We supply a large maker of classroom kits, who reopens our price every year. He wants a palm-sized coding robot that pupils program to drive about a table or mat and handle small balls and barrels.

1. **Driving.** It moves in any direction at 200 mm/s without turning first.
2. **Size.** With its kicker in, it fits a storage tube of 75 mm bore and 85 mm depth. It weighs at most 180 g.
3. **Play pieces.** The kit's balls and barrels measure about 25 mm, weigh up to 10 g and have steel cores. The robot takes hold of one, takes it along the floor, sets it down gently, or kicks a ball at least 0.5 m over a mat.
4. **Kicker.** It travels 14 mm and pushes with 2 N at mid-stroke.
5. **Seeing and showing.** A camera finds a piece on the floor ahead. A touch screen faces up. Coloured light shows at both sides and the rear.
6. **Lesson.** It runs for 1 hour on a charge and charges from a USB-C cable.
7. **Handling.** It withstands a hand that leans on its top with 100 N while it stands on its wheels.
8. **Switching off.** The button works whatever the pupil's program does, and a normal grip doesn't press it.
9. **Surroundings.** Indoor floors with dust and hair, which must not reach the gears.
10. **Repair.** A repairer changes the cell with hand tools and breaks nothing.
11. **Volume and price.** 20,000 a year, for a middle-priced product. Repeat parts wherever you can, so that one saving counts several times at the next price talk.
12. **Making.** We have sheet metal, machining, plastics moulding, printing and electronics assembly in house. Suppliers cover castings, forgings, cold-formed and turned parts, springs, rubber, die-cut goods, motors and magnets.

## Design

## What the brief asks of each drive

At 156 g the robot weighs 1.53 N. If drag is a tenth of that, a wheel of 12 mm radius needs 0.15 N × 12 mm = 1.8 mN m, even if a single wheel does all the work. The hand is the heavy case. Centred, 100 N puts 33 N on each of three wheels; leaning over one wheel, it puts nearly all 100 N there.

## Getting three drives into a tube

| Choice | Options | Result |
|---|---|---|
| Moving sideways | two driven wheels and a glide | must turn first; out |
| | four omni wheels | a fourth drive; at the 75 mm limit, about 20 mm between the front wheels |
| | **three omni wheels** | about 33 mm there, for the kicker; always stands on all wheels |
| Motors | in-line gearmotors, lying radially | 24 mm long, see below |
| | **upright motors over the wheels** | needs a crown gear, but fits |
| Kicker | spring striker | kicks, but can't set a ball down |
| | **motor, crank and rod** | fast or slow from the same parts |

A wheel with its cap takes 12.8 mm of radius. At the 75 mm limit that leaves 24.7 mm to the centre. Three 10 mm wide gearmotors meet 2.9 mm from the axis, so each needs 26.9 mm. They don't fit. With the motors upright, the drum shrinks to 66 mm over the wheel caps.

The wheels stand at 60°, 180° and 300° from the front, and the kicker works between the front two. The three drives are identical, so each of their parts is needed at least 60,000 times a year.

## Wheels that roll sideways smoothly

Each 24 mm wheel has two rows of five barrel rollers, staggered by 36°. A 7.1 mm barrel covers 2 × asin(3.55/12) = 34.4° of the rim. The 1.6° left over drops the wheel by about 0.001 mm.

Soft tyres are moulded over hard cores, which turn on 1 mm pins. Three hub plates trap the pins and are heat staked together.

## From motor to floor

The gears give 3.4 × 3.5 × 4.3 = 51:1. A 10,500 rpm motor then turns the wheel at 205 rpm, or 258 mm/s at the rim. At 200 mm/s about 20 × (1 − 200/258) = 4.5 mN m is left, against the 1.8 needed. On a cell down to 3.2 V it is 17.3 × (1 − 200/223) = 1.8 mN m, with nothing to spare.

Behind its bridge and resettable fuse the motor starts with 0.55 mN m, which gives 0.55 × 51 × 0.72 = 20 mN m at the wheel. With a friction coefficient of 1, a wheel under a third of the weight slips at about 6 mN m, so a wall in the robot's way doesn't stall it.

Nylon and acetal gears alternate, so that unlike plastics meet. The output shaft runs in two bronze bushes. With 100 N on the outer roller row, 8.45 mm beyond the bush, it bends with 845 N mm / 2.55 mm³ = 330 MPa, about a third of what the hardened steel bears.

## Hold, set down, kick

A fixed magnet sits behind the kicker plate. It should pull a barrel with about 80 mN against 24 mN of drag; both are estimates to be tested. The plate moves out and parts the piece from the magnet.

A 14 mm stroke needs a 7 mm crank. At 900 rpm the slider peaks at 94 rad/s × 7 mm × 1.1 = 0.73 m/s. A ball that leaves at 0.7 m/s should roll about 0.75 m.

The geared motor starts with 15 mN m. At mid-stroke the slider moves 7.6 mm per radian, so it pushes with 15 / 7.6 = 1.97 N before friction. That calls for a stronger geared motor of the same speed and length, which even on a low cell starts with 2 × 7.6 = 15.2 mN m plus whatever friction takes, still to be measured. It will draw more current, most of all on a full cell, which its fuse, bridge and plug must bear. A Hall sensor finds the crank's home position.

## Screen, camera and light

The round screen lies 1.7 mm below the rim's land, so a flat hand meets the rim before the glass. The camera leans 18° down from 41.7 mm up, and its axis meets the floor 41.7 / tan 18° = 128 mm ahead of the lens. Six side-firing LEDs shine through slots in the body into white diffusing shells.

## What each piece is made of

At 20,000 sets a year, moulds pay for the plastic pieces, and hooks, bosses and bearings come with the shape.

| Pieces | Material | Process and what it asks |
|---|---|---|
| Chassis | PC-ABS | injection moulded; slides core the wells' holes |
| Body, top rim, inner frame, hood, button | ABS | injection moulded; drafted walls |
| Shells | white PC | injection moulded, with hooks |
| Screen surround, camera window | PC | injection moulded in polished tools; gates on the back |
| Gear case and lid, wheel cap, kicker plate, crank, guide, mount | PC-ABS | injection moulded |
| Crown and output gears, slider | acetal | injection moulded; the output gear on its shaft |
| Pinion, middle gear, hub plates, roller cores, rod | PA6 | injection moulded |
| Roller tyres | TPE | moulded over the cores |
| Output shaft | steel 23MnB4 | cold formed, thread rolled, hardened, journals ground |
| Screen pad, battery tape | foam | die cut |
| Boards | FR4 | etched and reflowed |

Where the chassis's mould halves shut on each other along the front openings, the edges lean by 4°. Slides run square to the mould, so the front wells' screw holes are cored 30° aslant and come out as short slots.

## Power and wires

Bought parts include the motors, bushes, pins, screws, magnets, screen, camera, speaker, connectors and an 800 mAh cell. Of the cell, 0.72 Ah is usable; at an estimated 0.63 A that lasts 1.1 h.

The drive board lies over the wheel wells and the main board under the screen, joined by a ten-wire harness. Flat cables with slack reach screen and camera. No wire crosses a moving joint.

The button is to toggle a hardware latch that cuts the motors' supply with no program in the way, once its circuit is worked out. It lies flush with the drum, in a dish.

## Building it and opening it again

1. Drives go down through the middle, outward against the back walls of their wells, and are screwed from the wheel side.
2. Speaker, magnet, kicker, drive board, frame and cell follow from above or from the front.
3. The body drops over; camera window and shells go on from outside.
4. Three screws hold main board and body to the frame. The screen and its rim snap on, and the wheels go on last.

To change the cell, prise off the rim, unplug the leads, undo three screws, lift the board and pull the tape's tab.

## Verdicts

| Need | Verdict |
|---|---|
| 1. 200 mm/s, any direction | 258 mm/s unloaded at 3.7 V; under load and on a low cell, to be tested; 3.2 V leaves no spare torque, so a faster motor is to be worked out |
| 2. Tube 75 × 85 mm, 180 g | met: 66 × 73 mm, 156 g |
| 3. Take along, set down, kick 0.5 m | magnet's pull and 0.75 m estimated; to be tested |
| 4. 14 mm and 2 N | travel met; force missed, 1.97 N less friction at 3.7 V, and lower still on a low cell |
| 5. Camera, screen, light | camera, screen and six LEDs placed; the camera's field and the brightness to be tested |
| 6. 1 hour, USB-C | 1.1 h estimated, to be tested; USB-C socket placed, but the charger's circuit is still to be worked out |
| 7. 100 N hand | not shown when it leans over one wheel: by estimate the pegs there bear 101 N, the rim 120 N; both to be strengthened, then tested |
| 8. Switching off | missed: the latch is specified, but its circuit is still to be worked out; whether a grip can press the button, to be tested |
| 9. Dust and hair | gear cases closed but not sealed; to be tested |
| 10. Cell change | way in provided; prising the rim off unbroken, to be tested |
| 11. Repeated parts, price | three like drives; not costed |
| 12. Making | met: moulding and board assembly in house, cold-formed shafts and die-cut foam from suppliers |

**Weak spots**

- The pegs between gear lid and case are 2.3 mm thick. At 1.5 mm they would yield from about 43 N on a wheel, by estimate. A centred hand stays below that. A hand over one wheel doesn't. At 2.3 mm they bear 43 × (2.3 / 1.5)² = 101 N if shear decides, and 43 × (2.3 / 1.5)³ = 155 N if bending does. The first leaves next to no margin, and the case's wall beside each peg is down to about 0.5 mm. Both are to be tested, after the case's corners have grown to take thicker pegs.
- The rim yields from about 120 N, at a corner of the screen cable's window. That is a margin of 1.2 where I would want 1.5. The window has to be there for the cable, so its 1 mm corners need a larger radius, or the rim more thickness round them.

The model below still has the weaker kicker motor and no circuit for the latch. Both hold up its release, because the 2 N push and a button that always works are in the brief. So do the wheel motors, the pegs, the rim's window and the charger's circuit.

design.py (build123d, millimetres) builds the pieces and their assembly, and ends with product, the parts list, where each made piece names the folder of its shop programs. Its other words: bodies: what moves as one, the first standing still; joins: how the copies of a body hold; joints: a tree, each at 0 in the pose drawn; loops: pins that close a linkage; couples: gears, screws, belts and cables; followers: pushed along until they touch; rolls: how it runs on the floor; cables: drawn only; order: each copy with the way it comes from, and how far; show: about six seconds of the product at work; along: threaded on before the wire is fixed; carries: the load of its use; yearly: how many are made in a year; spec: the ratings, loads, sizes and flows of such a product; drives: what moves each axis; tools: tool points with their payload. Part 1 of 3:

FILE: design.py
"""Palm-sized coding robot: three omni wheels, a kicker, a camera and a round touch screen."""
import functools
import math

from build123d import *


# Bearings count from the front (-y) toward +x, the robot's own left.
DRAFT = 1.0  # deg, walls
FINE_DRAFT = 0.6  # deg, ribs, posts and bores
SHUT_OFF = 4  # deg, edges of windows along which a mould's halves shut on each other
SCREW_D, PILOT_D, CLEAR_D, BOSS_D = 1.7, 1.35, 1.95, 3.8  # thread-forming screws and their bosses
SCREW_L = 6

# Body, rim and screen
HEIGHT = 73
BODY_TOP, BODY_TOP_R, BODY_WALL = 69.7, 30.4, 1.6
JOINT_Z = 30  # where body and chassis meet, behind the shells
APRON_Z, APRON_W = 26.2, 25.2  # the body's front reaches down to the kicker
BORE_R = 28.8  # the body's upper bore
LAND_R, RECESS_R = 27.1, 25.8
SURROUND_Z, SURROUND_T = 70.4, 1.4
SCREEN_R, SCREEN_BEVEL = 17.3, 0.8
SURROUND_GATE_R, GATE_REBATE = 19.8, (0.8, 0.55)  # the gate under the surround lies in a rebate of the rim, so much wider and so deep
DISPLAY_D, DISPLAY_T, GLASS_T = 38, 2.2, 0.9  # 1.28 inch round touch module
PAD_T, PAD_GAP, PAD_BORE = 0.8, 0.55, 31  # foam ring under the display, squeezed by 31%
DISPLAY_Z = SURROUND_Z - DISPLAY_T
RIM_HOOKS, RIM_HOOK_W, RIM_CATCH_Z, RIM_BARB = (35, 112, 248, 325), 4, 61.9, 0.45
RIM_HOOK_T, RIM_CATCH_SLOPE = 1, 25
LUG_BEARINGS, LUG_R, LUG_Z, LUG_T = (0, 142, 218), 25.3, 61, 1.6  # body and main board on the frame
USB_W, USB_H, USB_L, USB_MOUTH = 8.94, 3.26, 7.35, 29.4  # USB Type-C receptacle, at the rear
USB_FLAT, USB_PLUG_W = 29.7, 12.8  # seat for a USB Type-C plug's 12.35 x 6.5 overmould
BUTTON_BEARING, BUTTON_W, BUTTON_H = 158, 3.8, 2.8
DISH_W, DISH_FLAT = 7.6, 29.8  # the button lies flush with the drum, in a dish, where a grip does not press it
BUTTON_PLAY, SWITCH_TRAVEL = 0.25, 0.2  # the play keeps tolerances from holding the switch shut
LED_BEARINGS, LED_R, LED_SLOT_W, LED_SLOT_TOP = (41, 100, 160, 200, 260, 319), 27.7, 5, 39
LED_SIZE = 4, 1.6, 2  # wide, deep and high

# Shells: their edges as (bearing, height)
SHELL_T, SHELL_GAP, SHELL_ROUND = 1.4, 0.04, 0.5
SHELL_END = 179.6  # the two meet at the rear
SHELL_TIP = (18.6, 2.4), (25, 3.5)
SHELL_UPPER = (18.5, 0), (19.6, 13), (20.9, 24), (24.2, 37), (31.2, 50), (45.5, 61.2), (65.5, 67.7), (90, 69.5), (110, 69.5)
SHELL_UPPER += (125, 69.4), (136, 68.2), (144, 65), (152, 61.8), (163, 59.9), (182, 59.5)  # dips under socket and button
SHELL_LOWER = (24.1, 0), (26.6, 8.6), (30.6, 15.5), (36.7, 20.6), (46, 25.1), (59, 27.7), (78, 28.4), (105, 28.8), (145, 29.3), (182, 29.4)
HOOK_Y, HOOK_ZS, HOOK_T, HOOK_H, HOOK_CATCH, BARB = 19, (44, 56), 1.0, 3, 19.1, 0.35
TONGUE_XS, TONGUE_YS, TONGUE_ZS, TONGUE_PLAY = (8.8, 11.1), (-26.3, -25.1), (4, 8.5), 0.15  # ties each shell's tip to the chassis
GATE_POCKET, BODY_GATE_Z = (4.2, 2.2, 0.5), JOINT_Z + 0.5  # wide, high and deep: room in the left shell for the vestige of the body's gate

# Camera
CAMERA_Z, WINDOW_D, WINDOW_T, WINDOW_BEVEL, HOOD_D = 39, 18.2, 1.0, 0.25, 17.1
GATE_NOTCH = 1, 1.4, 0.7  # wide, high and deep: room in body and hood for the gate on the window's back
CAMERA_TILT, THROAT_D, THROAT_Y, THROAT_Z = 18, 7.6, -22, 41.7
CAMERA_W, CAMERA_L, FLEX_END_W = 8.5, 4.5, 12.5  # camera module and the end of its flat cable
LENS_GAP = 0.55  # between hood and camera, all round
HOOD_KEY_W, LEDGE_W, LEDGE_L = 2, 3, 1.2  # the key that clocks the hood, and the ledge that the camera stands on

# Chassis
FLOOR_Z, FLOOR_T, CHASSIS_WALL = 2.4, 1.4, 1.6
CHASSIS_FOOT_R, CHASSIS_KNEE = 28.3, (30.85, 25)
FRONT_Y, FRONT_TOP, FRONT_T, ARM_WINDOW = -27.7, 16.9, 1.1, 16.5  # the wall behind the kicker plate
CHASSIS_ROOT_R, POCKET_ROUND, KNEE_ROUND = FLOOR_T / 2, 0.5, 10  # inside corners
WELL_R, WELL_BACK, WELL_WALL, WELL_LIP_R = 13.1, 19.7, 1.3, 1.4
MAGNET, MAGNET_Y, MAGNET_Z, MAGNET_WINDOW = (12, 10, 5), -27.2, 11.8, 8.4  # wide, high and thick; its face and its middle
SPEAKER_D, SPEAKER_H, SPEAKER_SINK, SOUND_HOLE_D = 14, 3.5, 0.3, 1.8  # it drops in between the three gear cases
FRONT_POST, REAR_POST_R, KICKER_POST_R, GAP_BEARINGS = (7.6, -19.3), 22.5, 14.8, (120, 240)

# Wheels. Along an axle, sizes count from the robot's upright axis.
WHEEL_BEARINGS, WHEEL_R, WHEEL_TURN = (60, 180, 300), 12, -5
WHEEL_MID, ROW_PITCH, ROLLERS = 25.7, 5.1, 5
ROLLER_R, ROLLER_L, CORE_D, CORE_L = 2.7, 7.1, 3, 7.5
PIN_CIRCLE = WHEEL_R - ROLLER_R
PIN_D, ROLLER_PIN_L = 1, 10
SPOKE_R, SPOKE_T, PLATE_T, PLATE_WEB = 11.6, 2.1, 2.4, 1.2
PEG_D, PEG_CIRCLE, STAKE_D, STAKE_SINK = 1.3, 9.3, 2.1, 0.9  # a peg in each spoke is heat staked to a head, which lies sunk in the next plate
CAP_D, CAP_TOP, CAP_DOME, CAP_EDGE, CAP_HEX = 14.5, 32.9, 0.9, 0.7, 3  # socket for a 3 mm hexagon key, ISO 2936
CAP_BOSS_D, CAP_FOOT, INSERT_D, INSERT_L = 5.6, 25.9, 3, 3  # the insert seats on the shaft's step, and the boss on the hub
CAP_RING_GAP = 0.15  # the cap's ring stands clear of the outer plate, and only backs the rim against knocks
HUB_FOOT, HEX_FOOT, HUB_SLEEVE_D, HUB_GRIP = 20.1, 22.6, 5.6, 0.08  # the hub is pressed on the round shaft
HEX_PLAY = 0.04  # the hub slips over the hexagon that drives it, so that the cap's thread catches before the press begins

# Wheel drives. In a gear case x runs across, y up from the axle and z outward from the parting face.
PARTING = 17.2
MODULE, PRESSURE, SHIFT, THINNING = 0.3, 20, 0.4, 0.03
PINION_TEETH, CROWN_TEETH, MIDDLE_TEETH, OUTPUT_TEETH = 10, 34, 35, 43
MIDDLE_Y = MODULE * (PINION_TEETH + OUTPUT_TEETH) / 2
CROWN_Y = MIDDLE_Y + MODULE * (PINION_TEETH + MIDDLE_TEETH) / 2
CROWN_RADII, CROWN_TIP, CROWN_FACE, CROWN_BACK = (5.05, 5.85), -1.38, -2.0, -2.85
CROWN_FOOT, MIDDLE_WHEEL, MIDDLE_FOOT, OUTPUT_WHEEL = -4.5, (-4.3, -3.0), -6.4, (-6.3, -4.5)
MIDDLE_PIN_L, CROWN_PIN_L, PIN_GRIP = 8, 6, 0.06  # the pins are pressed into the case, between flats that they crush, flush with the parting face
CROWN_HUB, GATE_R, DIMPLE_D, DIMPLE_DEPTH = -1.45, 3.5, 1.8, 0.45  # a dimple sinks a gear's gate below its running face
CASE_W, CASE_WALL, CASE_FLOOR, CASE_PIT = 16, 1.1, -4.55, -6.55
GATE_WAY_D, GATE_WAY_DEPTH = 2 * GATE_R + DIMPLE_D, 0.3  # the case's floor is sunk where the output gear's gate passes
MOTOR_D, MOTOR_FLATS, MOTOR_L, MOTOR_Y = 12, 10, 15, 22.9  # N20 can
PINION_Y, PINION_L = 19.3, 2.3
ENCODER_Y, ENCODER_T, ENCODER_MAGNET = 39.3, 0.8, (5, 1.3)
ENCODER_BOARD, ENCODER_WIRES, TERMINAL_X = (12, 12), (1.5, -4.7), 4.3  # wires: pitch and row
BUSH_D, BUSH_L, INNER_BUSH_Z, OUTER_BUSH_Z = 5, 3, -9.5, -0.4  # sintered bush 3 x 5 x 3, ISO 2795
LIP_BORE, INNER_LIP_Z, OUTER_LIP_Z = 3.3, -10, -1.3  # the shoulders that the bushes are pressed against
SHAFT_D, SHAFT_HEX, HEX_LEAD, COLLAR_HEX, COLLAR_L = 2.96, 2.5, 0.5, 4, 1.2
SHAFT_FOOT, SHAFT_TIP, THREAD_D, THREAD_PITCH = 7.9, 29, 2, 0.4
SHAFT_GROOVES = (2.6, 13, 14), (1.6, CAP_FOOT, CAP_FOOT + 0.5)  # diameter, from and to: the output gear's anchor and the thread's relief
CASE_SCREW, CASE_PEG, CASE_PEG_D, MOUNT_X, LID_T = (6, 19.9), (6.1, -6.1), 2.3, 5.1, 1.2  # the pegs bear a hand that leans over one wheel
WELL_HOLES = (0, BUSH_D + 0.1), (MOUNT_X, CLEAR_D), (-MOUNT_X, CLEAR_D)  # across and diameter
WELL_SKEWS = 30, 0, -30  # the mould's slides run square to its block, so they core the front wells' holes aslant
WHEEL_RATIO = CROWN_TEETH * MIDDLE_TEETH * OUTPUT_TEETH / PINION_TEETH**3

# Kicker
PLATE_R, PLATE_BACK, PLATE_ZS, PLATE_HALF_WIDTHS = 31.15, -27.95, (2.4, 14, 25.8), (9.8, 10.3, 11)
HOLLOW_W, HOLLOW_DEPTH, CREST_ROUND, PLATE_EDGE = 11.4, 1.2, 2, 0.2
PLATE_LEAD = 0.6  # bevels behind the flanks steer the plate home between the shells' tips
STROKE, SLIDER_Z, SLIDER_H, SLIDER_W = 14, 18.2, 3.4, 4.6
FLANGE_W, FLANGE_T, SLIDER_TAIL = 7.8, 2.15, 8
CARRIER_Y, CARRIER_T, CARRIER_ZS, CARRIER_SCREW = -25, 2.4, (19, 25.6), (5.3, 22.3)
PLATE_BOSS_D, PLATE_PILOT, NOSE_RAMP, EYE_LEAD = 3.5, 0.8, 0.5, 0.45
PILOT_SLOT = 0.4  # one of the carrier's two seats is so much longer than wide, for the scatter of the bosses' distance
CRANK_R, ROD_L, ROD_Z, ROD_T, KICK_PIN_D = STROKE / 2, 15.5, 21.7, 1.8, 2
CRANK_Z, CRANK_T, MOUNT_Z, MOUNT_T = 23.6, 2, 27.3, 1.4
GUARD_R, GUARD_BEARING, GUARD_D = 9.7, 142, 5  # a lobe that keeps the speaker's wires off the crank
DECK_Z, DECK_TOP = 20.5, SLIDER_Z + SLIDER_H
WRIST_Y = CRANK_R - ROD_L
GEARMOTOR_Z, GEARMOTOR_HOLES = MOUNT_Z + MOUNT_T, 9  # N20 gearbox face: two M1.6 holes

# Frame, battery and boards
BOARD_T, DRIVE_BOARD_Z, DRIVE_BOARD_R, MAIN_BOARD_R = 1, 34.2, 29.1, 28.4
MAIN_BOARD_Z = LUG_Z + LUG_T
MAIN_TOP, DRIVE_TOP = MAIN_BOARD_Z + BOARD_T, DRIVE_BOARD_Z + BOARD_T
TRAY_Z, TRAY_T, TRAY_R, LEG_D, LEG_FLOOR = 54.3, 1.2, 26.3, 5.6, 1.2
TRAY_RIB_T, TRAY_RIB_H, TRAY_ROOT_R = 1.1, 4, TRAY_T / 2
BATTERY, TAPE_SIZE, TAPE_T, TAPE_CORNER, TAIL_ROOM_D = (41, 30, 6), (36, 24), 0.5, 3, 14
PULL_TAB = (-13.4, -9.4), 20  # on the tape: its sides and its end
FLEX_SLOT_Y, BOARD_SLOT, BOARD_SLOT_Y = -21.9, (14.4, 2.2), -21.2
LEAD_NOTCH_X, LEAD_NOTCH_YS, HOOK_RELIEF = 22, (-9.5, 7.5), (8, 26.7)  # in the main board's edge; a relief's radius and its nearest point

UP = (Align.CENTER, Align.CENTER, Align.MIN)


def tan(degrees):
    return math.tan(math.radians(degrees))


def polar(r, bearing):
    return r * math.sin(math.radians(bearing)), -r * math.cos(math.radians(bearing))


def body_r(z):
    """The body's outside widens toward the floor by its draft."""
    return BODY_TOP_R + (BODY_TOP - max(z, APRON_Z)) * tan(DRAFT)


def radial(bearing, r=0, z=0):
    """An upright plane that faces outward at a bearing: x across, y up."""
    return Plane((*polar(r, bearing), z), (*polar(1, bearing + 90), 0), (*polar(1, bearing), 0))


BOARD_POSTS = [(s * FRONT_POST[0], FRONT_POST[1]) for s in (1, -1)] + [polar(REAR_POST_R, b) for b in GAP_BEARINGS]
KICKER_POSTS = [polar(KICKER_POST_R, b) for b in GAP_BEARINGS]
LUGS = [polar(LUG_R, b) for b in LUG_BEARINGS]
CAMERA_PLANE = Plane((0, THROAT_Y, THROAT_Z), (1, 0, 0), (0, -1, -tan(CAMERA_TILT)))
THROAT_PLANE = CAMERA_PLANE.offset(LENS_GAP)
WINDOW_GATE = radial(0, math.sqrt((body_r(CAMERA_Z) - WINDOW_T) ** 2 - (HOOD_D / 2) ** 2), CAMERA_Z).moved(Pos(HOOD_D / 2, 0, 0))


def post(places, start, end, d, draft=0.0, mode=Mode.ADD, on=Plane.XY):
    """Round posts or holes from level start to level end; d is the size at the end, and the start is wider by the draft."""
    wide = d + 2 * abs(end - start) * tan(draft)
    low, high = (wide, d) if end > start else (d, wide)
    with Locations(*[on.location * Pos(x, y, min(start, end)) for x, y in places]):
        if draft:
            Cone(low / 2, high / 2, abs(end - start), align=UP, mode=mode)
        else:
            Cylinder(d / 2, abs(end - start), align=UP, mode=mode)


def hole(places, mouth, bottom, d, draft=0.0, on=Plane.XY):
    post(places, mouth, bottom, d, draft, Mode.SUBTRACT, on)


@functools.cache
def root_ring(d, r):
    """The fillet of radius r round the foot of a post that stands on z = 0."""
    with BuildPart() as ring:
        with BuildSketch(Plane.XZ):
            Rectangle(d / 2 + r, r, align=(Align.MIN, Align.MIN))
            with Locations((d / 2 + r, r)):
                Circle(r, mode=Mode.SUBTRACT)
        revolve(axis=Axis.Z)
    return ring.part


def lead_in(places, mouth, inward, d, size=0.3, on=Plane.XY):
    """A 45 degree chamfer at the mouth of holes; inward is +1 or -1."""
    hole(places, mouth, mouth + inward * size, d, 45, on)


def block(xs, ys, start, end, draft=0.0, mode=Mode.ADD, on=Plane.XY):
    """A rectangular rib or pocket from level start to level end; xs and ys hold at the start, and it narrows by the draft."""
    with BuildSketch(on.offset(start), mode=Mode.PRIVATE) as outline:
        with Locations((sum(xs) / 2, sum(ys) / 2)):
            Rectangle(abs(xs[1] - xs[0]), abs(ys[1] - ys[0]))
    extrude(outline.sketch, abs(end - start), dir=on.z_dir * (1 if end > start else -1), taper=draft, mode=mode)


def pocket(xs, ys, mouth, bottom, draft=0.0, on=Plane.XY):
    block(xs, ys, mouth, bottom, draft, Mode.SUBTRACT, on)


def turned(*points, mode=Mode.ADD, arc=360):
    """A profile of (radius, height) revolved about the z axis."""
    with BuildSketch(Plane.XZ, mode=Mode.PRIVATE) as profile:
        Polygon(*points, align=None)
    return revolve(profile.sketch, Axis.Z, arc, mode=mode)


def drum(inset, mode=Mode.ADD):
    """What lies inside the body's outer face, less an inset."""
    return turned((0, APRON_Z), (body_r(APRON_Z) - inset, APRON_Z), (BODY_TOP_R - inset, BODY_TOP), (0, BODY_TOP), mode=mode)


def flatted(d, flat, on):
    """A round section with one flat toward +y."""
    with BuildSketch(on, mode=Mode.PRIVATE) as section:
        Circle(d / 2)
        with Locations((0, flat)):
            Rectangle(d, d, align=(Align.CENTER, Align.MIN), mode=Mode.SUBTRACT)
    return section.sketch


def hexagon(across_flats, z, turn=0):
    with BuildSketch(Plane.XY.offset(z), mode=Mode.PRIVATE) as section:
        RegularPolygon(across_flats / 2, 6, major_radius=False, rotation=turn)
    return section.sketch


# ---------------------------------------------------------------- chassis
def well_seat():
    """The drafted inner face of a wheel well's back wall, which a gear case is screwed to."""
    return Plane(radial(0, WELL_BACK - WELL_WALL, WHEEL_R).location * Rot(FINE_DRAFT, 0, 0))


def chassis_profile(inset):
    """The cup's half section, as (radius, height)."""
    low, high = FLOOR_Z + (FLOOR_T if inset else 0), JOINT_Z + (1 if inset else 0)
    knee_r, knee_z = CHASSIS_KNEE
    return (0, low), (CHASSIS_FOOT_R - inset, low), (knee_r - inset, knee_z), (knee_r - inset + (high - knee_z) * tan(2 * DRAFT), high), (0, high)


def front_wall(inset):
    return Plane((0, FRONT_Y + (FRONT_T if inset else 0), JOINT_Z), z_dir=(0, 1, tan(FINE_DRAFT)))


@functools.cache
def chassis_hull(inset=0.0):
    """The chassis's outside, or with an inset its inside: a tapered cup, flat behind the kicker."""
    with BuildPart() as hull:
        turned(*chassis_profile(inset))
        fillet(hull.edges().group_by(Axis.Z)[0], 0.6)
        split(bisect_by=front_wall(inset), keep=Keep.TOP)
    return hull.part


@functools.cache
def wheel_well():
    """The room for a wheel, at bearing 0: a round recess that is open to the floor, with rounded lips and a fillet at its back wall."""
    with BuildPart() as well:
        for depth in (-0.5, 14):
            with BuildSketch(radial(0, WELL_BACK + depth, WHEEL_R)) as section:
                r = WELL_R - 0.1 + depth * tan(DRAFT)
                Circle(r)
                with Locations((0, FLOOR_Z - WHEEL_R)):
                    Rectangle(2 * (r + WELL_LIP_R), 5, align=(Align.CENTER, Align.MAX))
                fillet([v for v in section.vertices() if abs(v.Y - FLOOR_Z + WHEEL_R) < 0.01 and abs(v.X) < r - 1], WELL_LIP_R)
        loft(ruled=True)
        split(bisect_by=well_seat().offset(WELL_WALL), keep=Keep.TOP)
        fillet(well.faces().sort_by(Axis.Y)[-1].edges(), CHASSIS_ROOT_R)
    return well.part


@functools.cache
def well_housing():
    """The arch round a wheel well, at bearing 0."""
    arch_r = WELL_R + WELL_WALL
    foot = arch_r + (WHEEL_R - FLOOR_Z) * tan(DRAFT)
    with BuildPart() as housing:
        with BuildSketch(radial(0, WELL_BACK - 2, WHEEL_R)):
            with BuildLine():
                side = Line((foot, FLOOR_Z - WHEEL_R), (arch_r, 0))
                TangentArc((arch_r, 0), (-arch_r, 0), tangent=side % 1)
                Polyline((-arch_r, 0), (-foot, FLOOR_Z - WHEEL_R), (foot, FLOOR_Z - WHEEL_R))
            make_face()
        extrude(amount=15)
        split(bisect_by=well_seat(), keep=Keep.TOP)
    return housing.part


@functools.cache
def chassis_room():
    """The chassis's inside between the wells' arches, rounded wherever floor, wall and arches meet."""
    arches = [Rot(0, 0, bearing) * well_housing() for bearing in WHEEL_BEARINGS]
    with BuildPart() as room:
        with BuildSketch(radial(-90)) as profile:
            Polygon(*chassis_profile(CHASSIS_WALL), align=None)
            fillet(profile.vertices().group_by(Axis.Y)[1], KNEE_ROUND)
        cup = revolve(axis=Axis.Z)
        add(arches, mode=Mode.SUBTRACT)
        seams = [e for e in room.edges() if all(min(shape.distance_to(e @ 0.5) for shape in shapes) < 0.01 for shapes in (arches, cup.shells()))]
        fillet([e for e in room.edges() if e in seams or (e @ 0.5).Z < FLOOR_Z + FLOOR_T + 0.01], CHASSIS_ROOT_R)
        split(bisect_by=front_wall(CHASSIS_WALL), keep=Keep.TOP)
    return room.part


@functools.cache
def tongue_way(side):
    """The notch, open to the floor, that a shell's tongue slides into from the side."""
    (tip, root), (front, back), top = TONGUE_XS, TONGUE_YS, TONGUE_ZS[1] + TONGUE_PLAY
    play = TONGUE_PLAY + 0.03
    with BuildPart() as way:
        block((side * (tip - 0.4), side * 16), (front - play, back + play), FLOOR_Z, top, FINE_DRAFT)
        block((side * (root - play), side * 16), (-30, front + 0.5), FLOOR_Z, top, FINE_DRAFT)
    return way.part


@functools.cache
def well_cores(bearing):
    """The holes in a well's back wall, for a gear lid's bush and two screws; those that are cored aslant are drawn out by as much."""
    skew = WELL_SKEWS[WHEEL_BEARINGS.index(bearing)]
    run, wall = WELL_WALL * tan(skew), radial(bearing, WELL_BACK, WHEEL_R)
    with BuildPart() as cores:
        for x, d in WELL_HOLES:
            with BuildSketch(wall.offset(-WELL_WALL - 0.1)):
                with Locations((x - run / 2 - 0.1 * tan(skew), 0)):
                    SlotCenterToCenter(abs(run), d) if skew else Circle(d / 2)
            extrude(amount=30, dir=radial(bearing + skew).z_dir)
    return cores.part


@functools.cache
def front_openings():
    """The ways for the magnet's face, the kicker's arm and the body's apron: each widens upward from its sill."""
    front = MAGNET_Y - 1.2
    with BuildPart() as openings:
        for width, back, sill, top in ((MAGNET_WINDOW, -26, MAGNET_Z - MAGNET[1] / 2, FRONT_TOP), (ARM_WINDOW, -26, FRONT_TOP, APRON_Z), (APRON_W + 0.4, -25, APRON_Z, JOINT_Z)):
            block((-width / 2, width / 2), (front, back), sill, top, -SHUT_OFF)
            front -= (top - sill) * tan(SHUT_OFF)
    return openings.part


@functools.cache
def magnet_coring():
    """Two rounded pockets hollow the plinth under the magnet."""
    half, back = MAGNET[0] / 2 - 0.2, MAGNET_Y + MAGNET[2] - 0.1
    with BuildPart() as coring:
        for side in (1, -1):
            block((side * 0.6, side * half), (-26.2, back), MAGNET_Z - MAGNET[1] / 2, FLOOR_Z + FLOOR_T, FINE_DRAFT)
        fillet(coring.edges() - coring.edges().group_by(Axis.Z)[-1], CHASSIS_ROOT_R)
    return coring.part


def make_chassis():
    floor, magnet_foot = FLOOR_Z + FLOOR_T, MAGNET_Z - MAGNET[1] / 2
    magnet_half, magnet_back, cheek_top = MAGNET[0] / 2 + 0.2, MAGNET_Y + MAGNET[2] + 0.2, APRON_Z - 0.2
    with BuildPart() as chassis:
        add(chassis_hull())
        # cheeks that back the shells' tips, and the bars that their tongues go behind
        for side in (1, -1):
            block((side * 11.2, side * 12.8), (-28.5, -24.4), cheek_top, floor, FINE_DRAFT)
            block((side * 6, side * 12), (FRONT_Y + (JOINT_Z - cheek_top) * tan(FINE_DRAFT), -24.4), cheek_top, FLOOR_Z, FINE_DRAFT)
        add(chassis_room(), mode=Mode.SUBTRACT)
        for side in (1, -1):
            block((side * 7, side * 12.6), (TONGUE_YS[0] - 0.4, TONGUE_YS[1] + 1.3), floor, TONGUE_ZS[1] + 1.4, FINE_DRAFT)
            add(tongue_way(side), mode=Mode.SUBTRACT)
        # the magnet drops into a pocket, behind two lips that stand in the grooves of the kicker plate's back
        block((-magnet_half - 1.2, magnet_half + 1.2), (-26.8, magnet_back + 1.3), floor, FRONT_TOP, FINE_DRAFT)
        fillet(chassis.edges().filter_by(Axis.X).sort_by_distance((0, magnet_back + 1.3, floor))[0], CHASSIS_ROOT_R)
        for side in (1, -1):
            block((side * (MAGNET_WINDOW / 2 - 0.25), side * (magnet_half + 1.1)), (MAGNET_Y - 1.1, -26.5), FRONT_TOP, FLOOR_Z, FINE_DRAFT)
            block((side * 4.9, side * 6.4), (magnet_back + 0.6, FRONT_POST[1]), floor, FRONT_TOP, FINE_DRAFT)
        pocket((-magnet_half, magnet_half), (MAGNET_Y - 0.13, magnet_back), FRONT_TOP, magnet_foot, FINE_DRAFT)
        add(magnet_coring(), mode=Mode.SUBTRACT)
        # hollow posts for the drive board and the kicker guide
        posts = (BOARD_POSTS[:2], FRONT_TOP, DRIVE_BOARD_Z), (BOARD_POSTS[2:], 24, DRIVE_BOARD_Z), (KICKER_POSTS, 13, DECK_Z)
        for places, shoulder, _ in posts:
            post(places, floor, shoulder, 5.2, FINE_DRAFT)
        # the upright corners in and round the magnet's pocket
        for x, y, z in ((magnet_half, magnet_back, MAGNET_Z), (4.9, magnet_back + 1.3, MAGNET_Z), (magnet_half + 1.2, magnet_back, MAGNET_Z),
                        (magnet_half + 1.2, TONGUE_YS[1] + 1.3, magnet_foot), (magnet_half + 1.2, FRONT_Y + FRONT_T, MAGNET_Z)):
            upright = chassis.edges().filter_by(lambda e: abs((e % 0.5).Z) > 0.9)
            fillet([upright.sort_by_distance((side * x, y, z))[0] for side in (1, -1)], POCKET_ROUND)
        for places, shoulder, top in posts:
            with Locations(*[(x, y, floor) for x, y in places]):
                add(root_ring(5.2 + 2 * (shoulder - floor - 1) * tan(FINE_DRAFT), CHASSIS_ROOT_R))
            post(places, shoulder, top, BOSS_D, FINE_DRAFT)
            hole(places, FLOOR_Z, shoulder - 1.4, 2.7, FINE_DRAFT)
            hole(places, shoulder - 1.4, top - 6.8, 1.7, FINE_DRAFT)
            hole(places, top, top - 5.5, PILOT_D)
            lead_in(places, top, -1, PILOT_D)
        # fins over the wells centre the body and carry the drive board's necks
        for bearing in WHEEL_BEARINGS:
            block((-0.7, 0.7), (-29.5, -26), WHEEL_R + WELL_R + 1, DRIVE_BOARD_Z, FINE_DRAFT, on=Plane.XY.rotated((0, 0, bearing)))
            add(Rot(0, 0, bearing) * wheel_well(), mode=Mode.SUBTRACT)
            add(well_cores(bearing), mode=Mode.SUBTRACT)
        add(front_openings(), mode=Mode.SUBTRACT)
        # speaker seat and sound holes
        hole([(0, 0)], floor, floor - SPEAKER_SINK, SPEAKER_D + 0.3)
        hole([(0, 0), *[polar(2.8, 60 * k) for k in range(6)], *[polar(5.4, 15 + 30 * k) for k in range(12)]], floor, FLOOR_Z, SOUND_HOLE_D)
    return chassis.part


# ---------------------------------------------------------------- body, rim and screen
def window_room(d, depth):
    """A round seat in the body's front, whose floor follows the drum."""
    with BuildPart() as room:
        post([(0, 0)], 24, 33, d, on=radial(0, 0, CAMERA_Z))
        drum(depth, Mode.SUBTRACT)
    return room.part


@functools.cache
def gate_notch():
    """The room in the hood's rim for the vestige of the camera window's gate."""
    width, height, depth = GATE_NOTCH
    with BuildPart() as notch:
        block((-width / 2, width / 2), (-height / 2, height / 2), -depth, 0.4, -SHUT_OFF, on=WINDOW_GATE)
    return notch.part


@functools.cache
def hook_windows(side):
    """The four ways through the body's wall for one shell's hooks."""
    with BuildPart() as windows:
        for sy in (1, -1):
            for z in HOOK_ZS:
                block((sy * (HOOK_Y - 0.2), sy * (HOOK_Y + HOOK_T + 0.7)), (z - HOOK_H / 2 - 0.35, z + HOOK_H / 2 + 0.35), side * 36, side * (HOOK_CATCH - 1), FINE_DRAFT, on=Plane.YZ)
    return windows.part


@functools.cache
def hook_ribs():
    """Four ribs inside the body, whose ends the shells' hooks catch on."""
    with BuildPart() as ribs:
        for sx in (1, -1):
            for sy in (1, -1):
                block((sx * HOOK_CATCH, sx * 25), (sy * (HOOK_Y - 1.6), sy * (HOOK_Y + 0.6)), LUG_Z, HOOK_ZS[0] - 2.6, FINE_DRAFT)
        drum(BODY_WALL / 2, Mode.INTERSECT)
    return ribs.part


@functools.cache
def led_slot():
    """At bearing 0, open to the body's lower edge."""
    outer = body_r(LED_SLOT_TOP) + 0.1 + (LED_SLOT_TOP - JOINT_Z) * tan(SHUT_OFF)
    with BuildPart() as slot:
        block((-LED_SLOT_W / 2, LED_SLOT_W / 2), (-outer, -27), JOINT_Z, LED_SLOT_TOP, SHUT_OFF)
    return slot.part


@functools.cache
def apron_bounds():
    """The apron's width, which grows upward from its lower edge."""
    with BuildPart() as bounds:
        block((-APRON_W / 2, APRON_W / 2), (-60, -20), APRON_Z, JOINT_Z, -SHUT_OFF)
    return bounds.part


def make_body():
    inner_foot = body_r(APRON_Z) - BODY_WALL
    with BuildPart() as body:
        turned((inner_foot, APRON_Z), (body_r(APRON_Z), APRON_Z), (BODY_TOP_R, BODY_TOP), (BORE_R + 0.3, BODY_TOP), (BORE_R + 0.05, BODY_TOP - 0.4),
               (BORE_R - 0.05, LUG_Z), (body_r(LUG_Z) - BODY_WALL, LUG_Z))
        apron = body.part & apron_bounds()
        pocket((-33, 33), (-33, 33), APRON_Z, JOINT_Z)
        add(apron)
        # camera opening with a step for the window
        add(window_room(WINDOW_D + 0.15, WINDOW_T + 0.05), mode=Mode.SUBTRACT)
        hole([(0, 0)], 33, 24, HOOD_D + 0.2, on=radial(0, 0, CAMERA_Z))
        pocket((-HOOD_KEY_W / 2 - 0.05, HOOD_KEY_W / 2 + 0.05), (0, WINDOW_D / 2 - 0.05), 33, 24, on=radial(0, 0, CAMERA_Z))  # keyway for the hood
        pocket((-GATE_NOTCH[0] / 2, GATE_NOTCH[0] / 2), (-GATE_NOTCH[1] / 2, GATE_NOTCH[1] / 2), 4, -4, on=WINDOW_GATE)
        # lugs that are screwed down between main board and frame
        for bearing in LUG_BEARINGS:
            block((-2.5, 2.5), (-BORE_R - 0.4, -LUG_R), LUG_Z, MAIN_BOARD_Z, on=Plane.XY.rotated((0, 0, bearing)))
        post(LUGS, LUG_Z, MAIN_BOARD_Z, 5)
        hole(LUGS, LUG_Z, MAIN_BOARD_Z, CLEAR_D + 0.1)
        # flutes whose ends catch the rim's hooks
        for bearing in RIM_HOOKS:
            pocket((-RIM_HOOK_W / 2 - 0.7, RIM_HOOK_W / 2 + 0.7), (-BORE_R - RIM_BARB - 0.3, -27), 42, RIM_CATCH_Z, FINE_DRAFT, on=Plane.XY.rotated((0, 0, bearing)))
        # ribs and windows for the shells' hooks
        add(hook_ribs())
        for side in (1, -1):
            add(hook_windows(side), mode=Mode.SUBTRACT)
        # slots through which the side-firing LEDs shine at the shells
        for bearing in LED_BEARINGS:
            add(Rot(0, 0, bearing) * led_slot(), mode=Mode.SUBTRACT)
        # notches for the USB socket and the power button
        pocket((-USB_PLUG_W / 2 - 0.15, USB_PLUG_W / 2 + 0.15), (USB_FLAT - 0.05, 33), BODY_TOP, MAIN_TOP - 1.8, FINE_DRAFT)
        pocket((-USB_W / 2 - 0.3, USB_W / 2 + 0.3), (27, 33), BODY_TOP, MAIN_TOP - 0.15, DRAFT)
        pocket((-DISH_W / 2, DISH_W / 2), (-33, -DISH_FLAT), BODY_TOP, MAIN_TOP - 1.2, FINE_DRAFT, on=Plane.XY.rotated((0, 0, BUTTON_BEARING)))
        pocket((-BUTTON_W / 2 - 0.25, BUTTON_W / 2 + 0.25), (-33, -27), BODY_TOP, MAIN_TOP, DRAFT, on=Plane.XY.rotated((0, 0, BUTTON_BEARING)))
    return body.part


RIM_CREST_Z = RIM_CATCH_Z + 0.02 - (RIM_BARB + 0.1) * tan(RIM_CATCH_SLOPE)


def make_top_rim():
    under, seat, nest = SURROUND_Z - 1.1, DISPLAY_Z - PAD_GAP, DISPLAY_D / 2 + 0.15
    rebate_r, rebate_z = SURROUND_GATE_R + GATE_REBATE[0], SURROUND_Z - GATE_REBATE[1]
    skirt, arm, barb, crest = BORE_R - 0.08, BORE_R - 0.1, BORE_R + RIM_BARB, RIM_CREST_Z
    with BuildPart() as rim:
        turned((BODY_TOP_R, BODY_TOP), (LAND_R, HEIGHT), (RECESS_R, HEIGHT), (RECESS_R - 0.05, SURROUND_Z), (rebate_r + 0.1, SURROUND_Z), (rebate_r, rebate_z),
               (nest + 0.3, rebate_z), (nest, rebate_z - 0.3), (nest, seat), (PAD_BORE / 2, seat), (PAD_BORE / 2, seat - 1), (nest + 1.1, seat - 1),
               (nest + 1.1, under - 1.6), (nest + 4.5, under), (26.6, under), (26.65, 70),
               (27.7, 70), (27.75, 68), (skirt - 0.2, 68), (skirt, 68.4), (skirt, BODY_TOP))
        fillet(rim.edges().filter_by(GeomType.CIRCLE).group_by(Axis.Z)[-1], 0.25)
        # hooks spring from gaps in the skirt: 8 mm arms bend 0.5 mm, a strain of 1.1%; each sloping catch holds about 15 N, and a repairer prises the rim off
        for bearing in RIM_HOOKS:
            pocket((-RIM_HOOK_W / 2 - 1, RIM_HOOK_W / 2 + 1), (-29.5, -27.2), 67, BODY_TOP, on=Plane.XY.rotated((0, 0, bearing)))
            with BuildSketch(radial(bearing - 90)):
                Polygon((arm - RIM_HOOK_T, BODY_TOP), (arm + 0.2, BODY_TOP), (arm, BODY_TOP - 0.3), (arm, RIM_CATCH_Z + 0.02), (barb, crest), (barb, crest - 0.2),
                        (arm - 0.1, crest - 1.4), (arm - RIM_HOOK_T + 0.1, crest - 1.4), align=None)
            extrude(amount=RIM_HOOK_W / 2, both=True)
        turned((barb, RIM_CATCH_Z - 2), (barb + 1, RIM_CATCH_Z - 2), (barb + 1, RIM_CATCH_Z), (barb, RIM_CATCH_Z), mode=Mode.SUBTRACT)
        # tabs that close the body's notches
        block((-USB_W / 2 - 0.15, USB_W / 2 + 0.15), (27.6, USB_FLAT - 0.1), BODY_TOP, MAIN_TOP + USB_H + 0.15, DRAFT)
        block((-BUTTON_W / 2 - 0.1, BUTTON_W / 2 + 0.1), (0.05 - DISH_FLAT, -28.2), BODY_TOP, MAIN_TOP + BUTTON_H + 0.3, DRAFT, on=Plane.XY.rotated((0, 0, BUTTON_BEARING)))
        # way for the display's flat cable
        with BuildSketch(Plane.XY.offset(SURROUND_Z)), Locations((0, 18)):
            RectangleRounded(9, 8, 1)
        extrude(amount=seat - 1 - SURROUND_Z, taper=DRAFT, mode=Mode.SUBTRACT)
    return rim.part


def make_screen_surround():
    outer = RECESS_R - 0.2
    with BuildPart() as surround:
        turned((SCREEN_R, 0), (outer, 0), (outer, SURROUND_T - 0.2), (outer - 0.2, SURROUND_T), (SCREEN_R + SCREEN_BEVEL, SURROUND_T), (SCREEN_R, GLASS_T))
    return surround.part


def make_display():
    with BuildPart() as display:
        post([(0, 0)], 0, DISPLAY_T, DISPLAY_D)
        post([(0, 0)], DISPLAY_T, DISPLAY_T + GLASS_T, 2 * SCREEN_R - 0.2)
        block((-4, 4), (18, 20.6), 0.2, 1.4)  # root of the flat cable
    return display.part


def make_screen_pad():
    with BuildPart() as pad:
        post([(0, 0)], 0, PAD_T, DISPLAY_D - 0.5)
        hole([(0, 0)], 0, PAD_T, PAD_BORE)
    return pad.part


def make_power_button():
    """Built at bearing 0, with its underside at z = 0."""
    with BuildPart() as button:
        block((-BUTTON_W / 2, BUTTON_W / 2), (0, BUTTON_H), 28, BODY_TOP_R, on=radial(0))
        fillet(button.edges().filter_by(Axis.Y), 0.5)
        chamfer(button.faces().sort_by(Axis.Y)[0].edges(), 0.25)
        block((-3, 3), (0, BUTTON_H), 27.5 + BUTTON_PLAY, 28.6, on=radial(0))
    return button.part


# ---------------------------------------------------------------- shells
def shell_r(z):
    return body_r(z) + SHELL_GAP


def shell_edge(points):
    """The face that radial lines sweep along one of a shell's edges."""
    steps = [0.0]
    for (b0, z0), (b1, z1) in zip(points, points[1:]):
        steps.append(steps[-1] + math.hypot(math.radians(b1 - b0) * BODY_TOP_R, z1 - z0))
    rails = [Edge.make_spline([Vector(*polar(r, b), z) for b, z in points], parameters=steps) if len(points) > 2
             else Edge.make_line(*[(*polar(r, b), z) for b, z in points]) for r in (27, 37)]
    return Face.make_surface_from_curves(*rails)


def shell_band(inner, outer, first=12, last=SHELL_END):
    """The drum between two offsets from a shell's inner face, over the bearings that a shell spans."""
    levels = (1, APRON_Z, HEIGHT - 1)
    with BuildPart() as band:
        with BuildSketch(radial(first - 90)):
            Polygon(*[(shell_r(z) + outer, z) for z in levels], *[(shell_r(z) + inner, z) for z in reversed(levels)], align=None)
        revolve(axis=Axis.Z, revolution_arc=last - first)
    return band.part


@functools.cache
def shell_skin():
    band = shell_band(0, SHELL_T)
    with BuildPart() as skin:
        add(band)
        # a lug behind the tip carries the tongue
        with BuildSketch(Plane.XY.offset(TONGUE_ZS[0])):
            Polygon((TONGUE_XS[1], TONGUE_YS[1]), (TONGUE_XS[1], TONGUE_YS[0]), (12.1, -29.2), (15, -28), (15, TONGUE_YS[1]), align=None)
        extrude(amount=TONGUE_ZS[1] - TONGUE_ZS[0])
        (b0, z0), (b1, z1) = SHELL_TIP
        tip = shell_edge(((2 * b0 - b1, 2 * z0 - z1), (2 * b1 - b0, 2 * z1 - z0)))
        for edge in (shell_edge(SHELL_UPPER), shell_edge(SHELL_LOWER), tip):
            split(bisect_by=edge, keep=Keep.BOTH)
            add(min(skin.solids(), key=lambda s: s.distance_to((*polar(31.5, 90), 50))), mode=Mode.REPLACE)
        outside = [e for e in skin.edges() if all(abs(math.hypot((e @ t).X, (e @ t).Y) - shell_r((e @ t).Z) - SHELL_T) < 0.02 for t in (0.2, 0.8))]
        fillet([e for e in outside if e.geom_type == GeomType.BSPLINE and e.length > 15 and e.distance_to(shell_edge(SHELL_UPPER)) < 0.01], SHELL_ROUND)
    return skin.part


@functools.cache
def hooked_shell():
    skin, catch = shell_skin(), HOOK_CATCH
    with BuildPart() as shell:
        add(skin)
        # the tongue slides behind a bar of the chassis, so that the tip can't be picked up
        (tip, lug), (front, back) = TONGUE_XS, TONGUE_YS
        with BuildSketch(Plane.XY.offset(TONGUE_ZS[0])):
            Polygon((tip, back - 0.3), (tip, front + 0.3), (tip + 0.5, front), (lug, front), (lug, back), (tip + 0.5, back), align=None)
        extrude(amount=TONGUE_ZS[1] - TONGUE_ZS[0])
        # four hooks go through the body's wall
        for z in HOOK_ZS:
            root = [math.sqrt((shell_r(z) + 0.6) ** 2 - y**2) for y in (HOOK_Y, HOOK_Y + HOOK_T)]
            for side in (1, -1):
                with BuildSketch(Plane.XY.offset(z)):
                    Polygon(*[(x, side * y) for x, y in ((root[0], HOOK_Y), (root[1], HOOK_Y + HOOK_T + 0.1), (catch - 1.3, HOOK_Y + HOOK_T), (catch - 1.3, HOOK_Y + 0.2),
                                                         (catch - 0.25, HOOK_Y - 0.1 - BARB), (catch, HOOK_Y - 0.1 - BARB), (catch, HOOK_Y))][::side], align=None)
                extrude(amount=HOOK_H / 2, both=True)
    return shell.part


def make_left_shell():
    hooked, (width, height, depth) = hooked_shell(), GATE_POCKET
    with BuildPart() as shell:
        add(hooked)
        pocket((-width / 2, width / 2), (-height / 2, height / 2), -0.2, depth, DRAFT, on=radial(90, shell_r(BODY_GATE_Z), BODY_GATE_Z))
    return shell.part


def make_right_shell():
    left = hooked_shell()
    with BuildPart() as shell:
        add(left)
        mirror(about=Plane.YZ, mode=Mode.REPLACE)
    return shell.part


# ---------------------------------------------------------------- camera
def make_camera_window():
    room = window_room(WINDOW_D, WINDOW_T)
    with BuildPart() as window:
        add(room)
        drum(0, Mode.INTERSECT)
        chamfer(window.faces().sort_by(Axis.Y)[0].edges(), WINDOW_BEVEL)
    return window.part


def make_camera_hood():
    """A cone from the window to the lens, which looks down at the floor ahead."""
    mouth, collar = radial(0, 30.2, CAMERA_Z), radial(0, 28.2, CAMERA_Z)
    with BuildPart() as hood:
        for plane, d in ((mouth, HOOD_D), (collar, HOOD_D - 0.1), (THROAT_PLANE, THROAT_D + 2.4)):
            with BuildSketch(plane):
                Circle(d / 2)
        loft(ruled=True)
        block((-HOOD_KEY_W / 2, HOOD_KEY_W / 2), (HOOD_D / 2 - 0.6, WINDOW_D / 2 - 0.15), 0, 2, on=collar)
        for plane, d in ((mouth, HOOD_D - 1.7), (THROAT_PLANE, THROAT_D)):
            with BuildSketch(plane):
                Circle(d / 2)
        loft(ruled=True, mode=Mode.SUBTRACT)
        drum(WINDOW_T + 0.03, Mode.INTERSECT)
        add(gate_notch(), mode=Mode.SUBTRACT)
    return hood.part


def make_camera():
    """Looks along +z; the front of the lens holder is z = 0."""
    with BuildPart() as camera:
        block((-CAMERA_W / 2, CAMERA_W / 2), (-CAMERA_W / 2, CAMERA_W / 2), -CAMERA_L, 0)
        post([(0, 0)], 0, 1, THROAT_D - 2 * LENS_GAP)
        hole([(0, 0)], 1, 0.6, 2, 60)
    return camera.part


# ---------------------------------------------------------------- inner frame
BRACKET_HALF = CAMERA_W / 2 + 0.05
BRACKET_FOOT = CAMERA_PLANE.from_local_coords((0, -CAMERA_W / 2, -CAMERA_L - 0.05))
BRACKET_HEAD = Vector(0, BRACKET_FOOT.Y - (TRAY_Z + TRAY_T - BRACKET_FOOT.Z) * tan(CAMERA_TILT), TRAY_Z + TRAY_T)


BRACKET_BACK = Plane((0, -14.9, BRACKET_FOOT.Z), z_dir=(0, 1, -tan(SHUT_OFF)))  # the cheeks' rear edges
WINDOW_HEAD_Z = BRACKET_FOOT.Z + 7.6


@functools.cache
def bracket_back():
    """The room behind the camera's leaning wall, which widens upward."""
    with BuildPart() as room:
        for at, half in ((BRACKET_FOOT, BRACKET_HALF + 0.2), (BRACKET_HEAD, BRACKET_HALF + 0.4)):
            with BuildSketch(Plane.XY.offset(at.Z)):
                Polygon((-half, at.Y + 0.6), (half, at.Y + 0.6), (half, -12), (-half, -12), align=None)
        loft(ruled=True)
        split(bisect_by=BRACKET_BACK, keep=Keep.BOTTOM)
    return room.part


@functools.cache
def bracket_cheeks():
    with BuildPart() as cheeks:
        for side in (1, -1):
            block((side * BRACKET_HALF, side * (BRACKET_HALF + 1.45)), (-20.4, -12), TRAY_Z, BRACKET_FOOT.Z, FINE_DRAFT)
        split(bisect_by=BRACKET_BACK, keep=Keep.BOTTOM)
    return cheeks.part


@functools.cache
def ledge_window():
    """The room straight above the camera's ledge, through which the mould reaches it."""
    foot = BRACKET_FOOT
    with BuildPart() as room:
        block((-LEDGE_W / 2 - 0.1, LEDGE_W / 2 + 0.1), (foot.Y - LEDGE_L - 0.1, -15), foot.Z - 0.5, foot.Z + 11, -SHUT_OFF)
        split(bisect_by=Plane(foot, z_dir=CAMERA_PLANE.y_dir), keep=Keep.TOP)
    return room.part


@functools.cache
def window_head():
    """Squares off the feather edge that the ledge's window would leave in the leaning wall."""
    foot = BRACKET_FOOT
    with BuildPart() as room:
        block((-LEDGE_W / 2 - 0.75, LEDGE_W / 2 + 0.75), (foot.Y - 4, foot.Y), foot.Z + 3, WINDOW_HEAD_Z, FINE_DRAFT)
        split(bisect_by=Plane((0, foot.Y - LEDGE_L - 0.1, foot.Z - 0.5), z_dir=(0, 1, tan(SHUT_OFF))), keep=Keep.BOTTOM)
    return room.part

def make_inner_frame():
    """Battery tray on four legs, with the camera's bracket and three bosses for the body."""
    top, foot, head, under = TRAY_Z + TRAY_T, BRACKET_FOOT, BRACKET_HEAD, TRAY_Z - TRAY_ROOT_R
    cheeks, ring = bracket_cheeks(), root_ring(BOSS_D + 0.1, TRAY_ROOT_R)
    with BuildPart() as frame:
        post([(0, 0)], TRAY_Z, top, 2 * TRAY_R + 4)  # trimmed to size once the roots are rounded
        post(BOARD_POSTS, TRAY_Z, DRIVE_TOP, LEG_D, FINE_DRAFT)
        # ribs under the tray carry the rear bosses to the rear legs
        for leg, lug in zip(BOARD_POSTS[2:], LUGS[1:]):
            span = Vector(lug) - Vector(leg)
            block((0, span.length + 1), (-TRAY_RIB_T / 2, TRAY_RIB_T / 2), TRAY_Z, TRAY_Z - TRAY_RIB_H, FINE_DRAFT, on=Plane(leg, span, (0, 0, 1)))
        # the camera's bracket: a leaning wall between two cheeks
        add(cheeks)
        underside = frame.faces().filter_by(Plane.XY).filter_by_position(Axis.Z, TRAY_Z, TRAY_Z).sort_by(SortBy.AREA)[-1]
        fillet([edge for wire in underside.inner_wires() for edge in wire.edges()], TRAY_ROOT_R)
        with Locations(*[(x, y, top) for x, y in LUGS]):
            add(ring)
        post([(0, 0)], DRIVE_TOP, LUG_Z, 2 * TRAY_R, mode=Mode.INTERSECT)
        post(LUGS, TRAY_Z, LUG_Z, BOSS_D, FINE_DRAFT)
        pocket((-BRACKET_HALF, BRACKET_HALF), (FLEX_SLOT_Y - 0.9, -15), top, under)
        # the flat cable's wide end passes a slit, and a rib carries the front boss across it
        pocket((-FLEX_END_W / 2 - 0.35, FLEX_END_W / 2 + 0.35), (FLEX_SLOT_Y - 1.1, FLEX_SLOT_Y - 0.3), top, under)
        block((-9, 9), (FLEX_SLOT_Y - 2.3, FLEX_SLOT_Y - 1.1), top, top + 2.8, DRAFT)
        add(bracket_back(), mode=Mode.SUBTRACT)
        with BuildSketch(Plane.YZ):
            Polygon((foot.Y, foot.Z), (foot.Y + 1.2, foot.Z), (head.Y + 1.2, top), (head.Y, top), align=None)
        extrude(amount=BRACKET_HALF + 0.45, both=True)
        # the camera stands on a ledge at the wall's foot
        block((-BRACKET_HALF - 0.45, BRACKET_HALF + 0.45), (foot.Y, foot.Y + 1.2), foot.Z, foot.Z - 1.4)
        block((-LEDGE_W / 2, LEDGE_W / 2), (foot.Y - LEDGE_L, foot.Y), foot.Z, foot.Z - 1.4)
        add([ledge_window(), window_head()], mode=Mode.SUBTRACT)
        # fences round the battery
        for side in (1, -1):
            block((side * (BATTERY[0] / 2 + 0.3), side * (BATTERY[0] / 2 + 1.4)), (-7, 7), top, top + 2.8, DRAFT)
            block((side * 11.5, side * 16), (-BATTERY[1] / 2 - 0.3, -BATTERY[1] / 2 - 1.4), top, top + 2.8, DRAFT)
        block((-9, 9), (BATTERY[1] / 2 + 0.3, BATTERY[1] / 2 + 1.4), top, top + 2.8, DRAFT)
        # room over the motors' tails; the tray stays shut between the kicker's motor and the cell
        hole([(0, 0)], TRAY_Z, TRAY_Z + 0.3, TAIL_ROOM_D)
        hole([polar(PARTING - 1.5, b) for b in WHEEL_BEARINGS[::2]], top, TRAY_Z, 8)
        hole([polar(PARTING + 3.5, 180)], top, TRAY_Z, 6)
        # ways for the harness, and for the body's ribs and the shells' hooks
        pocket((23.4, 28), (-5, 5.5), top, TRAY_Z)
        for sx in (1, -1):
            for sy in (1, -1):
                pocket((sx * (HOOK_CATCH - 1.45), sx * 28), (sy * (HOOK_Y - 2), sy * 28), top + TRAY_ROOT_R, under)
        hole(BOARD_POSTS, top, DRIVE_TOP + LEG_FLOOR, 3.5, FINE_DRAFT)
        hole(BOARD_POSTS, top, DRIVE_TOP, CLEAR_D)
        hole(LUGS, LUG_Z, top, PILOT_D)
        lead_in(LUGS, LUG_Z, -1, PILOT_D)
    return frame.part


def make_battery():
    with BuildPart() as battery:
        Box(*BATTERY, align=UP)
        fillet(battery.edges().filter_by(Axis.X), 2)
    return battery.part


def make_battery_tape():
    """Holds the cell; it lets go when it is stretched by its tab."""
    with BuildPart() as tape:
        with BuildSketch():
            RectangleRounded(*TAPE_SIZE, TAPE_CORNER)
            (left, right), end = PULL_TAB
            Polygon((left, 0), (right, 0), (right, end), (left, end), align=None)
        extrude(amount=TAPE_T)
    return tape.part


def make_speaker():
    """Sounds toward +z; its rim, at z = 0, carries an adhesive gasket."""
    with BuildPart() as speaker:
        turned((0, -SPEAKER_H), (4.2, -SPEAKER_H), (4.2, -2.4), (SPEAKER_D / 2, -2), (SPEAKER_D / 2, 0), (6.3, 0), (6.3, -0.7), (0, -0.7))
    return speaker.part


# ---------------------------------------------------------------- gears
def half_tooth(teeth, shift, r):
    """Half the angle that an involute tooth fills at radius r, in radians."""
    pitch_r, angle = MODULE * teeth / 2, math.radians(PRESSURE)
    there = math.acos(min(pitch_r * math.cos(angle) / r, 1))
    return (MODULE * (math.pi / 2 + 2 * shift * math.tan(angle)) - THINNING) / (2 * pitch_r) + math.tan(angle) - angle - math.tan(there) + there


def spur(teeth, z):
    """A spur gear's outline at level z. Wheels have a tooth toward +y, pinions a gap toward +y and -y."""
    pinion = teeth == PINION_TEETH
    shift, pitch_r = SHIFT if pinion else -SHIFT, MODULE * teeth / 2
    tip, root = pitch_r + MODULE * (shift + (0.8 if pinion else 1)), pitch_r + MODULE * (shift - (1.25 if pinion else 1.1))
    low = max(root, pitch_r * math.cos(math.radians(PRESSURE)))
    flank = [(r, half_tooth(teeth, shift, r)) for r in (low, (low + tip) / 2, tip)]
    edges, step = [], 2 * math.pi / teeth
    for k in range(teeth):
        at = lambda r, a: Vector(r * math.cos(a + k * step + (0 if pinion else math.pi / 2)), r * math.sin(a + k * step + (0 if pinion else math.pi / 2)), z)
        rise, fall = [at(r, -a) for r, a in flank], [at(r, a) for r, a in reversed(flank)]
        gap = [fall[-1], *([at(root, flank[0][1] + 0.03), at(root, step - flank[0][1] - 0.03)] if low > root else []), at(low, step - flank[0][1])]
        edges += [Edge.make_three_point_arc(*rise), Edge.make_line(rise[-1], fall[0]), Edge.make_three_point_arc(*fall)]
        edges += [Edge.make_line(a, b) for a, b in zip(gap, gap[1:])]
    return Face(Wire(edges))


def crown_tooth():
    """One tooth of the crown, toward +y: at each radius it is the rack that rolls on the motor's pinion."""
    sections = []
    for r in CROWN_RADII:
        rolling = r * PINION_TEETH / CROWN_TEETH
        slope = math.tan(math.acos(MODULE * PINION_TEETH / 2 * math.cos(math.radians(PRESSURE)) / rolling))
        half = math.pi * r / CROWN_TEETH - rolling * half_tooth(PINION_TEETH, SHIFT, rolling) - THINNING
        tip, root = (min(half + (-z - rolling) * slope, 0.43) for z in (CROWN_TIP, CROWN_FACE))
        sections.append(Wire.make_polygon([(-root, r, CROWN_FACE), (root, r, CROWN_FACE), (tip, r, CROWN_TIP), (-tip, r, CROWN_TIP)]))
    return Solid.make_loft(sections, ruled=True)


def make_motor_pinion():
    with BuildPart() as pinion:
        extrude(spur(PINION_TEETH, 0), PINION_L)
        hole([(0, 0)], 0, PINION_L, PIN_D - 0.01)
        lead_in([(0, 0)], PINION_L, -1, PIN_D - 0.01, 0.2)
    return pinion.part


def make_crown_gear():
    with BuildPart() as crown:
        post([(0, 0)], CROWN_BACK, CROWN_FACE, 2 * CROWN_RADII[1] + 0.1)
        with PolarLocations(0, CROWN_TEETH):
            add(crown_tooth())
        extrude(spur(PINION_TEETH, CROWN_FOOT), CROWN_BACK - CROWN_FOOT)
        post([(0, 0)], CROWN_FACE, CROWN_HUB, 2.8)
        hole([(0, 0)], CROWN_FOOT, 0, PIN_D + 0.08)
        lead_in([(0, 0)], CROWN_FOOT, 1, PIN_D + 0.08)
    return crown.part


def make_middle_gear():
    with BuildPart() as gear:
        extrude(spur(MIDDLE_TEETH, MIDDLE_WHEEL[0]), MIDDLE_WHEEL[1] - MIDDLE_WHEEL[0])
        extrude(spur(PINION_TEETH, MIDDLE_FOOT), MIDDLE_WHEEL[0] - MIDDLE_FOOT)
        hole([(0, 0)], MIDDLE_FOOT, 0, PIN_D + 0.08)
        lead_in([(0, 0)], MIDDLE_FOOT, 1, PIN_D + 0.08)
        hole([(GATE_R, 0)], MIDDLE_WHEEL[1], MIDDLE_WHEEL[1] - DIMPLE_DEPTH, DIMPLE_D - 0.3, 18)
    return gear.part


COLLAR_Z = PARTING + OUTPUT_WHEEL[0] - 0.1


def make_output_shaft():
    """A hexagon collar takes the gear's torque, a hexagon end drives the hub, and the cap screws on the M2 tip.
    It stays round well into the hub: 100 N on one wheel bends it with 330 MPa, a third of what the hardened steel bears."""
    r, thread_r = SHAFT_D / 2, THREAD_D / 2
    with BuildPart() as shaft:
        turned((0, SHAFT_FOOT), (r - 0.2, SHAFT_FOOT), (r, SHAFT_FOOT + 0.2), (r, HEX_FOOT), (thread_r, HEX_FOOT),
               (thread_r, SHAFT_TIP - 0.3), (thread_r - 0.3, SHAFT_TIP), (0, SHAFT_TIP))
        extrude(hexagon(COLLAR_HEX, COLLAR_Z), COLLAR_L)
        extrude(hexagon(SHAFT_HEX, HEX_FOOT), CAP_FOOT - HEX_FOOT)
        turned((r, CAP_FOOT - HEX_LEAD), (r, CAP_FOOT), (r - 0.3, CAP_FOOT), mode=Mode.SUBTRACT)
        for d, start, end in SHAFT_GROOVES:
            turned((d / 2, start), (SHAFT_D, start), (SHAFT_D, end), (d / 2, end), mode=Mode.SUBTRACT)
    return shaft.part


def make_output_gear():
    """Moulded on its shaft, round the collar and into the groove."""
    (back, front), shaft = OUTPUT_WHEEL, make_output_shaft()
    with BuildPart() as gear:
        extrude(spur(OUTPUT_TEETH, back), front - back)
        post([(0, 0)], front, OUTER_LIP_Z - 0.15, 4.6, FINE_DRAFT)
        hole([(0, GATE_R)], back, back + DIMPLE_DEPTH, DIMPLE_D - 0.3, 18)
        add(Pos(0, 0, -PARTING) * shaft, mode=Mode.SUBTRACT)
    return gear.part


def make_bush():
    with BuildPart() as bush:
        post([(0, 0)], 0, BUSH_L, BUSH_D)
        chamfer(bush.edges().filter_by(GeomType.CIRCLE), 0.2)
        hole([(0, 0)], 0, BUSH_L, 3)
    return bush.part


# ---------------------------------------------------------------- gear case and motors
ALONG_MOTOR = Plane((0, 0, 0), (1, 0, 0), (0, 1, 0))  # its z is the case's y, its y the case's -z
CRADLE_END = ENCODER_Y - 0.05


def motor_section(grow, on):
    with BuildSketch(on, mode=Mode.PRIVATE) as section:
        Circle(MOTOR_D / 2 + grow)
        Rectangle(20, MOTOR_FLATS + 2 * grow, mode=Mode.INTERSECT)
    return section.sketch


def case_outline():
    with BuildSketch(mode=Mode.PRIVATE) as outline:
        with Locations((0, -CASE_W / 2)):
            RectangleRounded(CASE_W, MOTOR_Y + CASE_W / 2, 2, align=(Align.CENTER, Align.MIN))
    return outline.sketch


@functools.cache
def cradle(side):
    """Half of the motor's cradle, inward (-1) or outward (+1) of the parting face."""
    with BuildPart() as half:
        extrude(motor_section(CASE_WALL, ALONG_MOTOR.offset(MOTOR_Y - 2)), CRADLE_END - MOTOR_Y + 2)
        block((-9, 9), (MOTOR_Y - 1.2, CRADLE_END), 0, side * 7, DRAFT, Mode.INTERSECT)
    return half.part


@functools.cache
def motor_room(side):
    """The motor lies between a front wall, which centres its boss, and a lip behind it."""
    with BuildPart() as room:
        extrude(motor_section(0, ALONG_MOTOR.offset(MOTOR_Y - 1)), MOTOR_L + 2)
        block((-9, 9), (MOTOR_Y - 0.06, MOTOR_Y + MOTOR_L + 0.1), 0, side * 6, FINE_DRAFT, Mode.INTERSECT)
        post([(0, 0)], PINION_Y - 0.4, MOTOR_Y + 1, 4.2, on=ALONG_MOTOR)
        post([(0, 0)], PINION_Y - 0.4, PINION_Y + PINION_L + 0.2, 4.5, on=ALONG_MOTOR)
        extrude(motor_section(-0.9, ALONG_MOTOR.offset(MOTOR_Y + MOTOR_L - 1)), 3)
    return room.part


def both(place):
    return [place, (-place[0], place[1])]
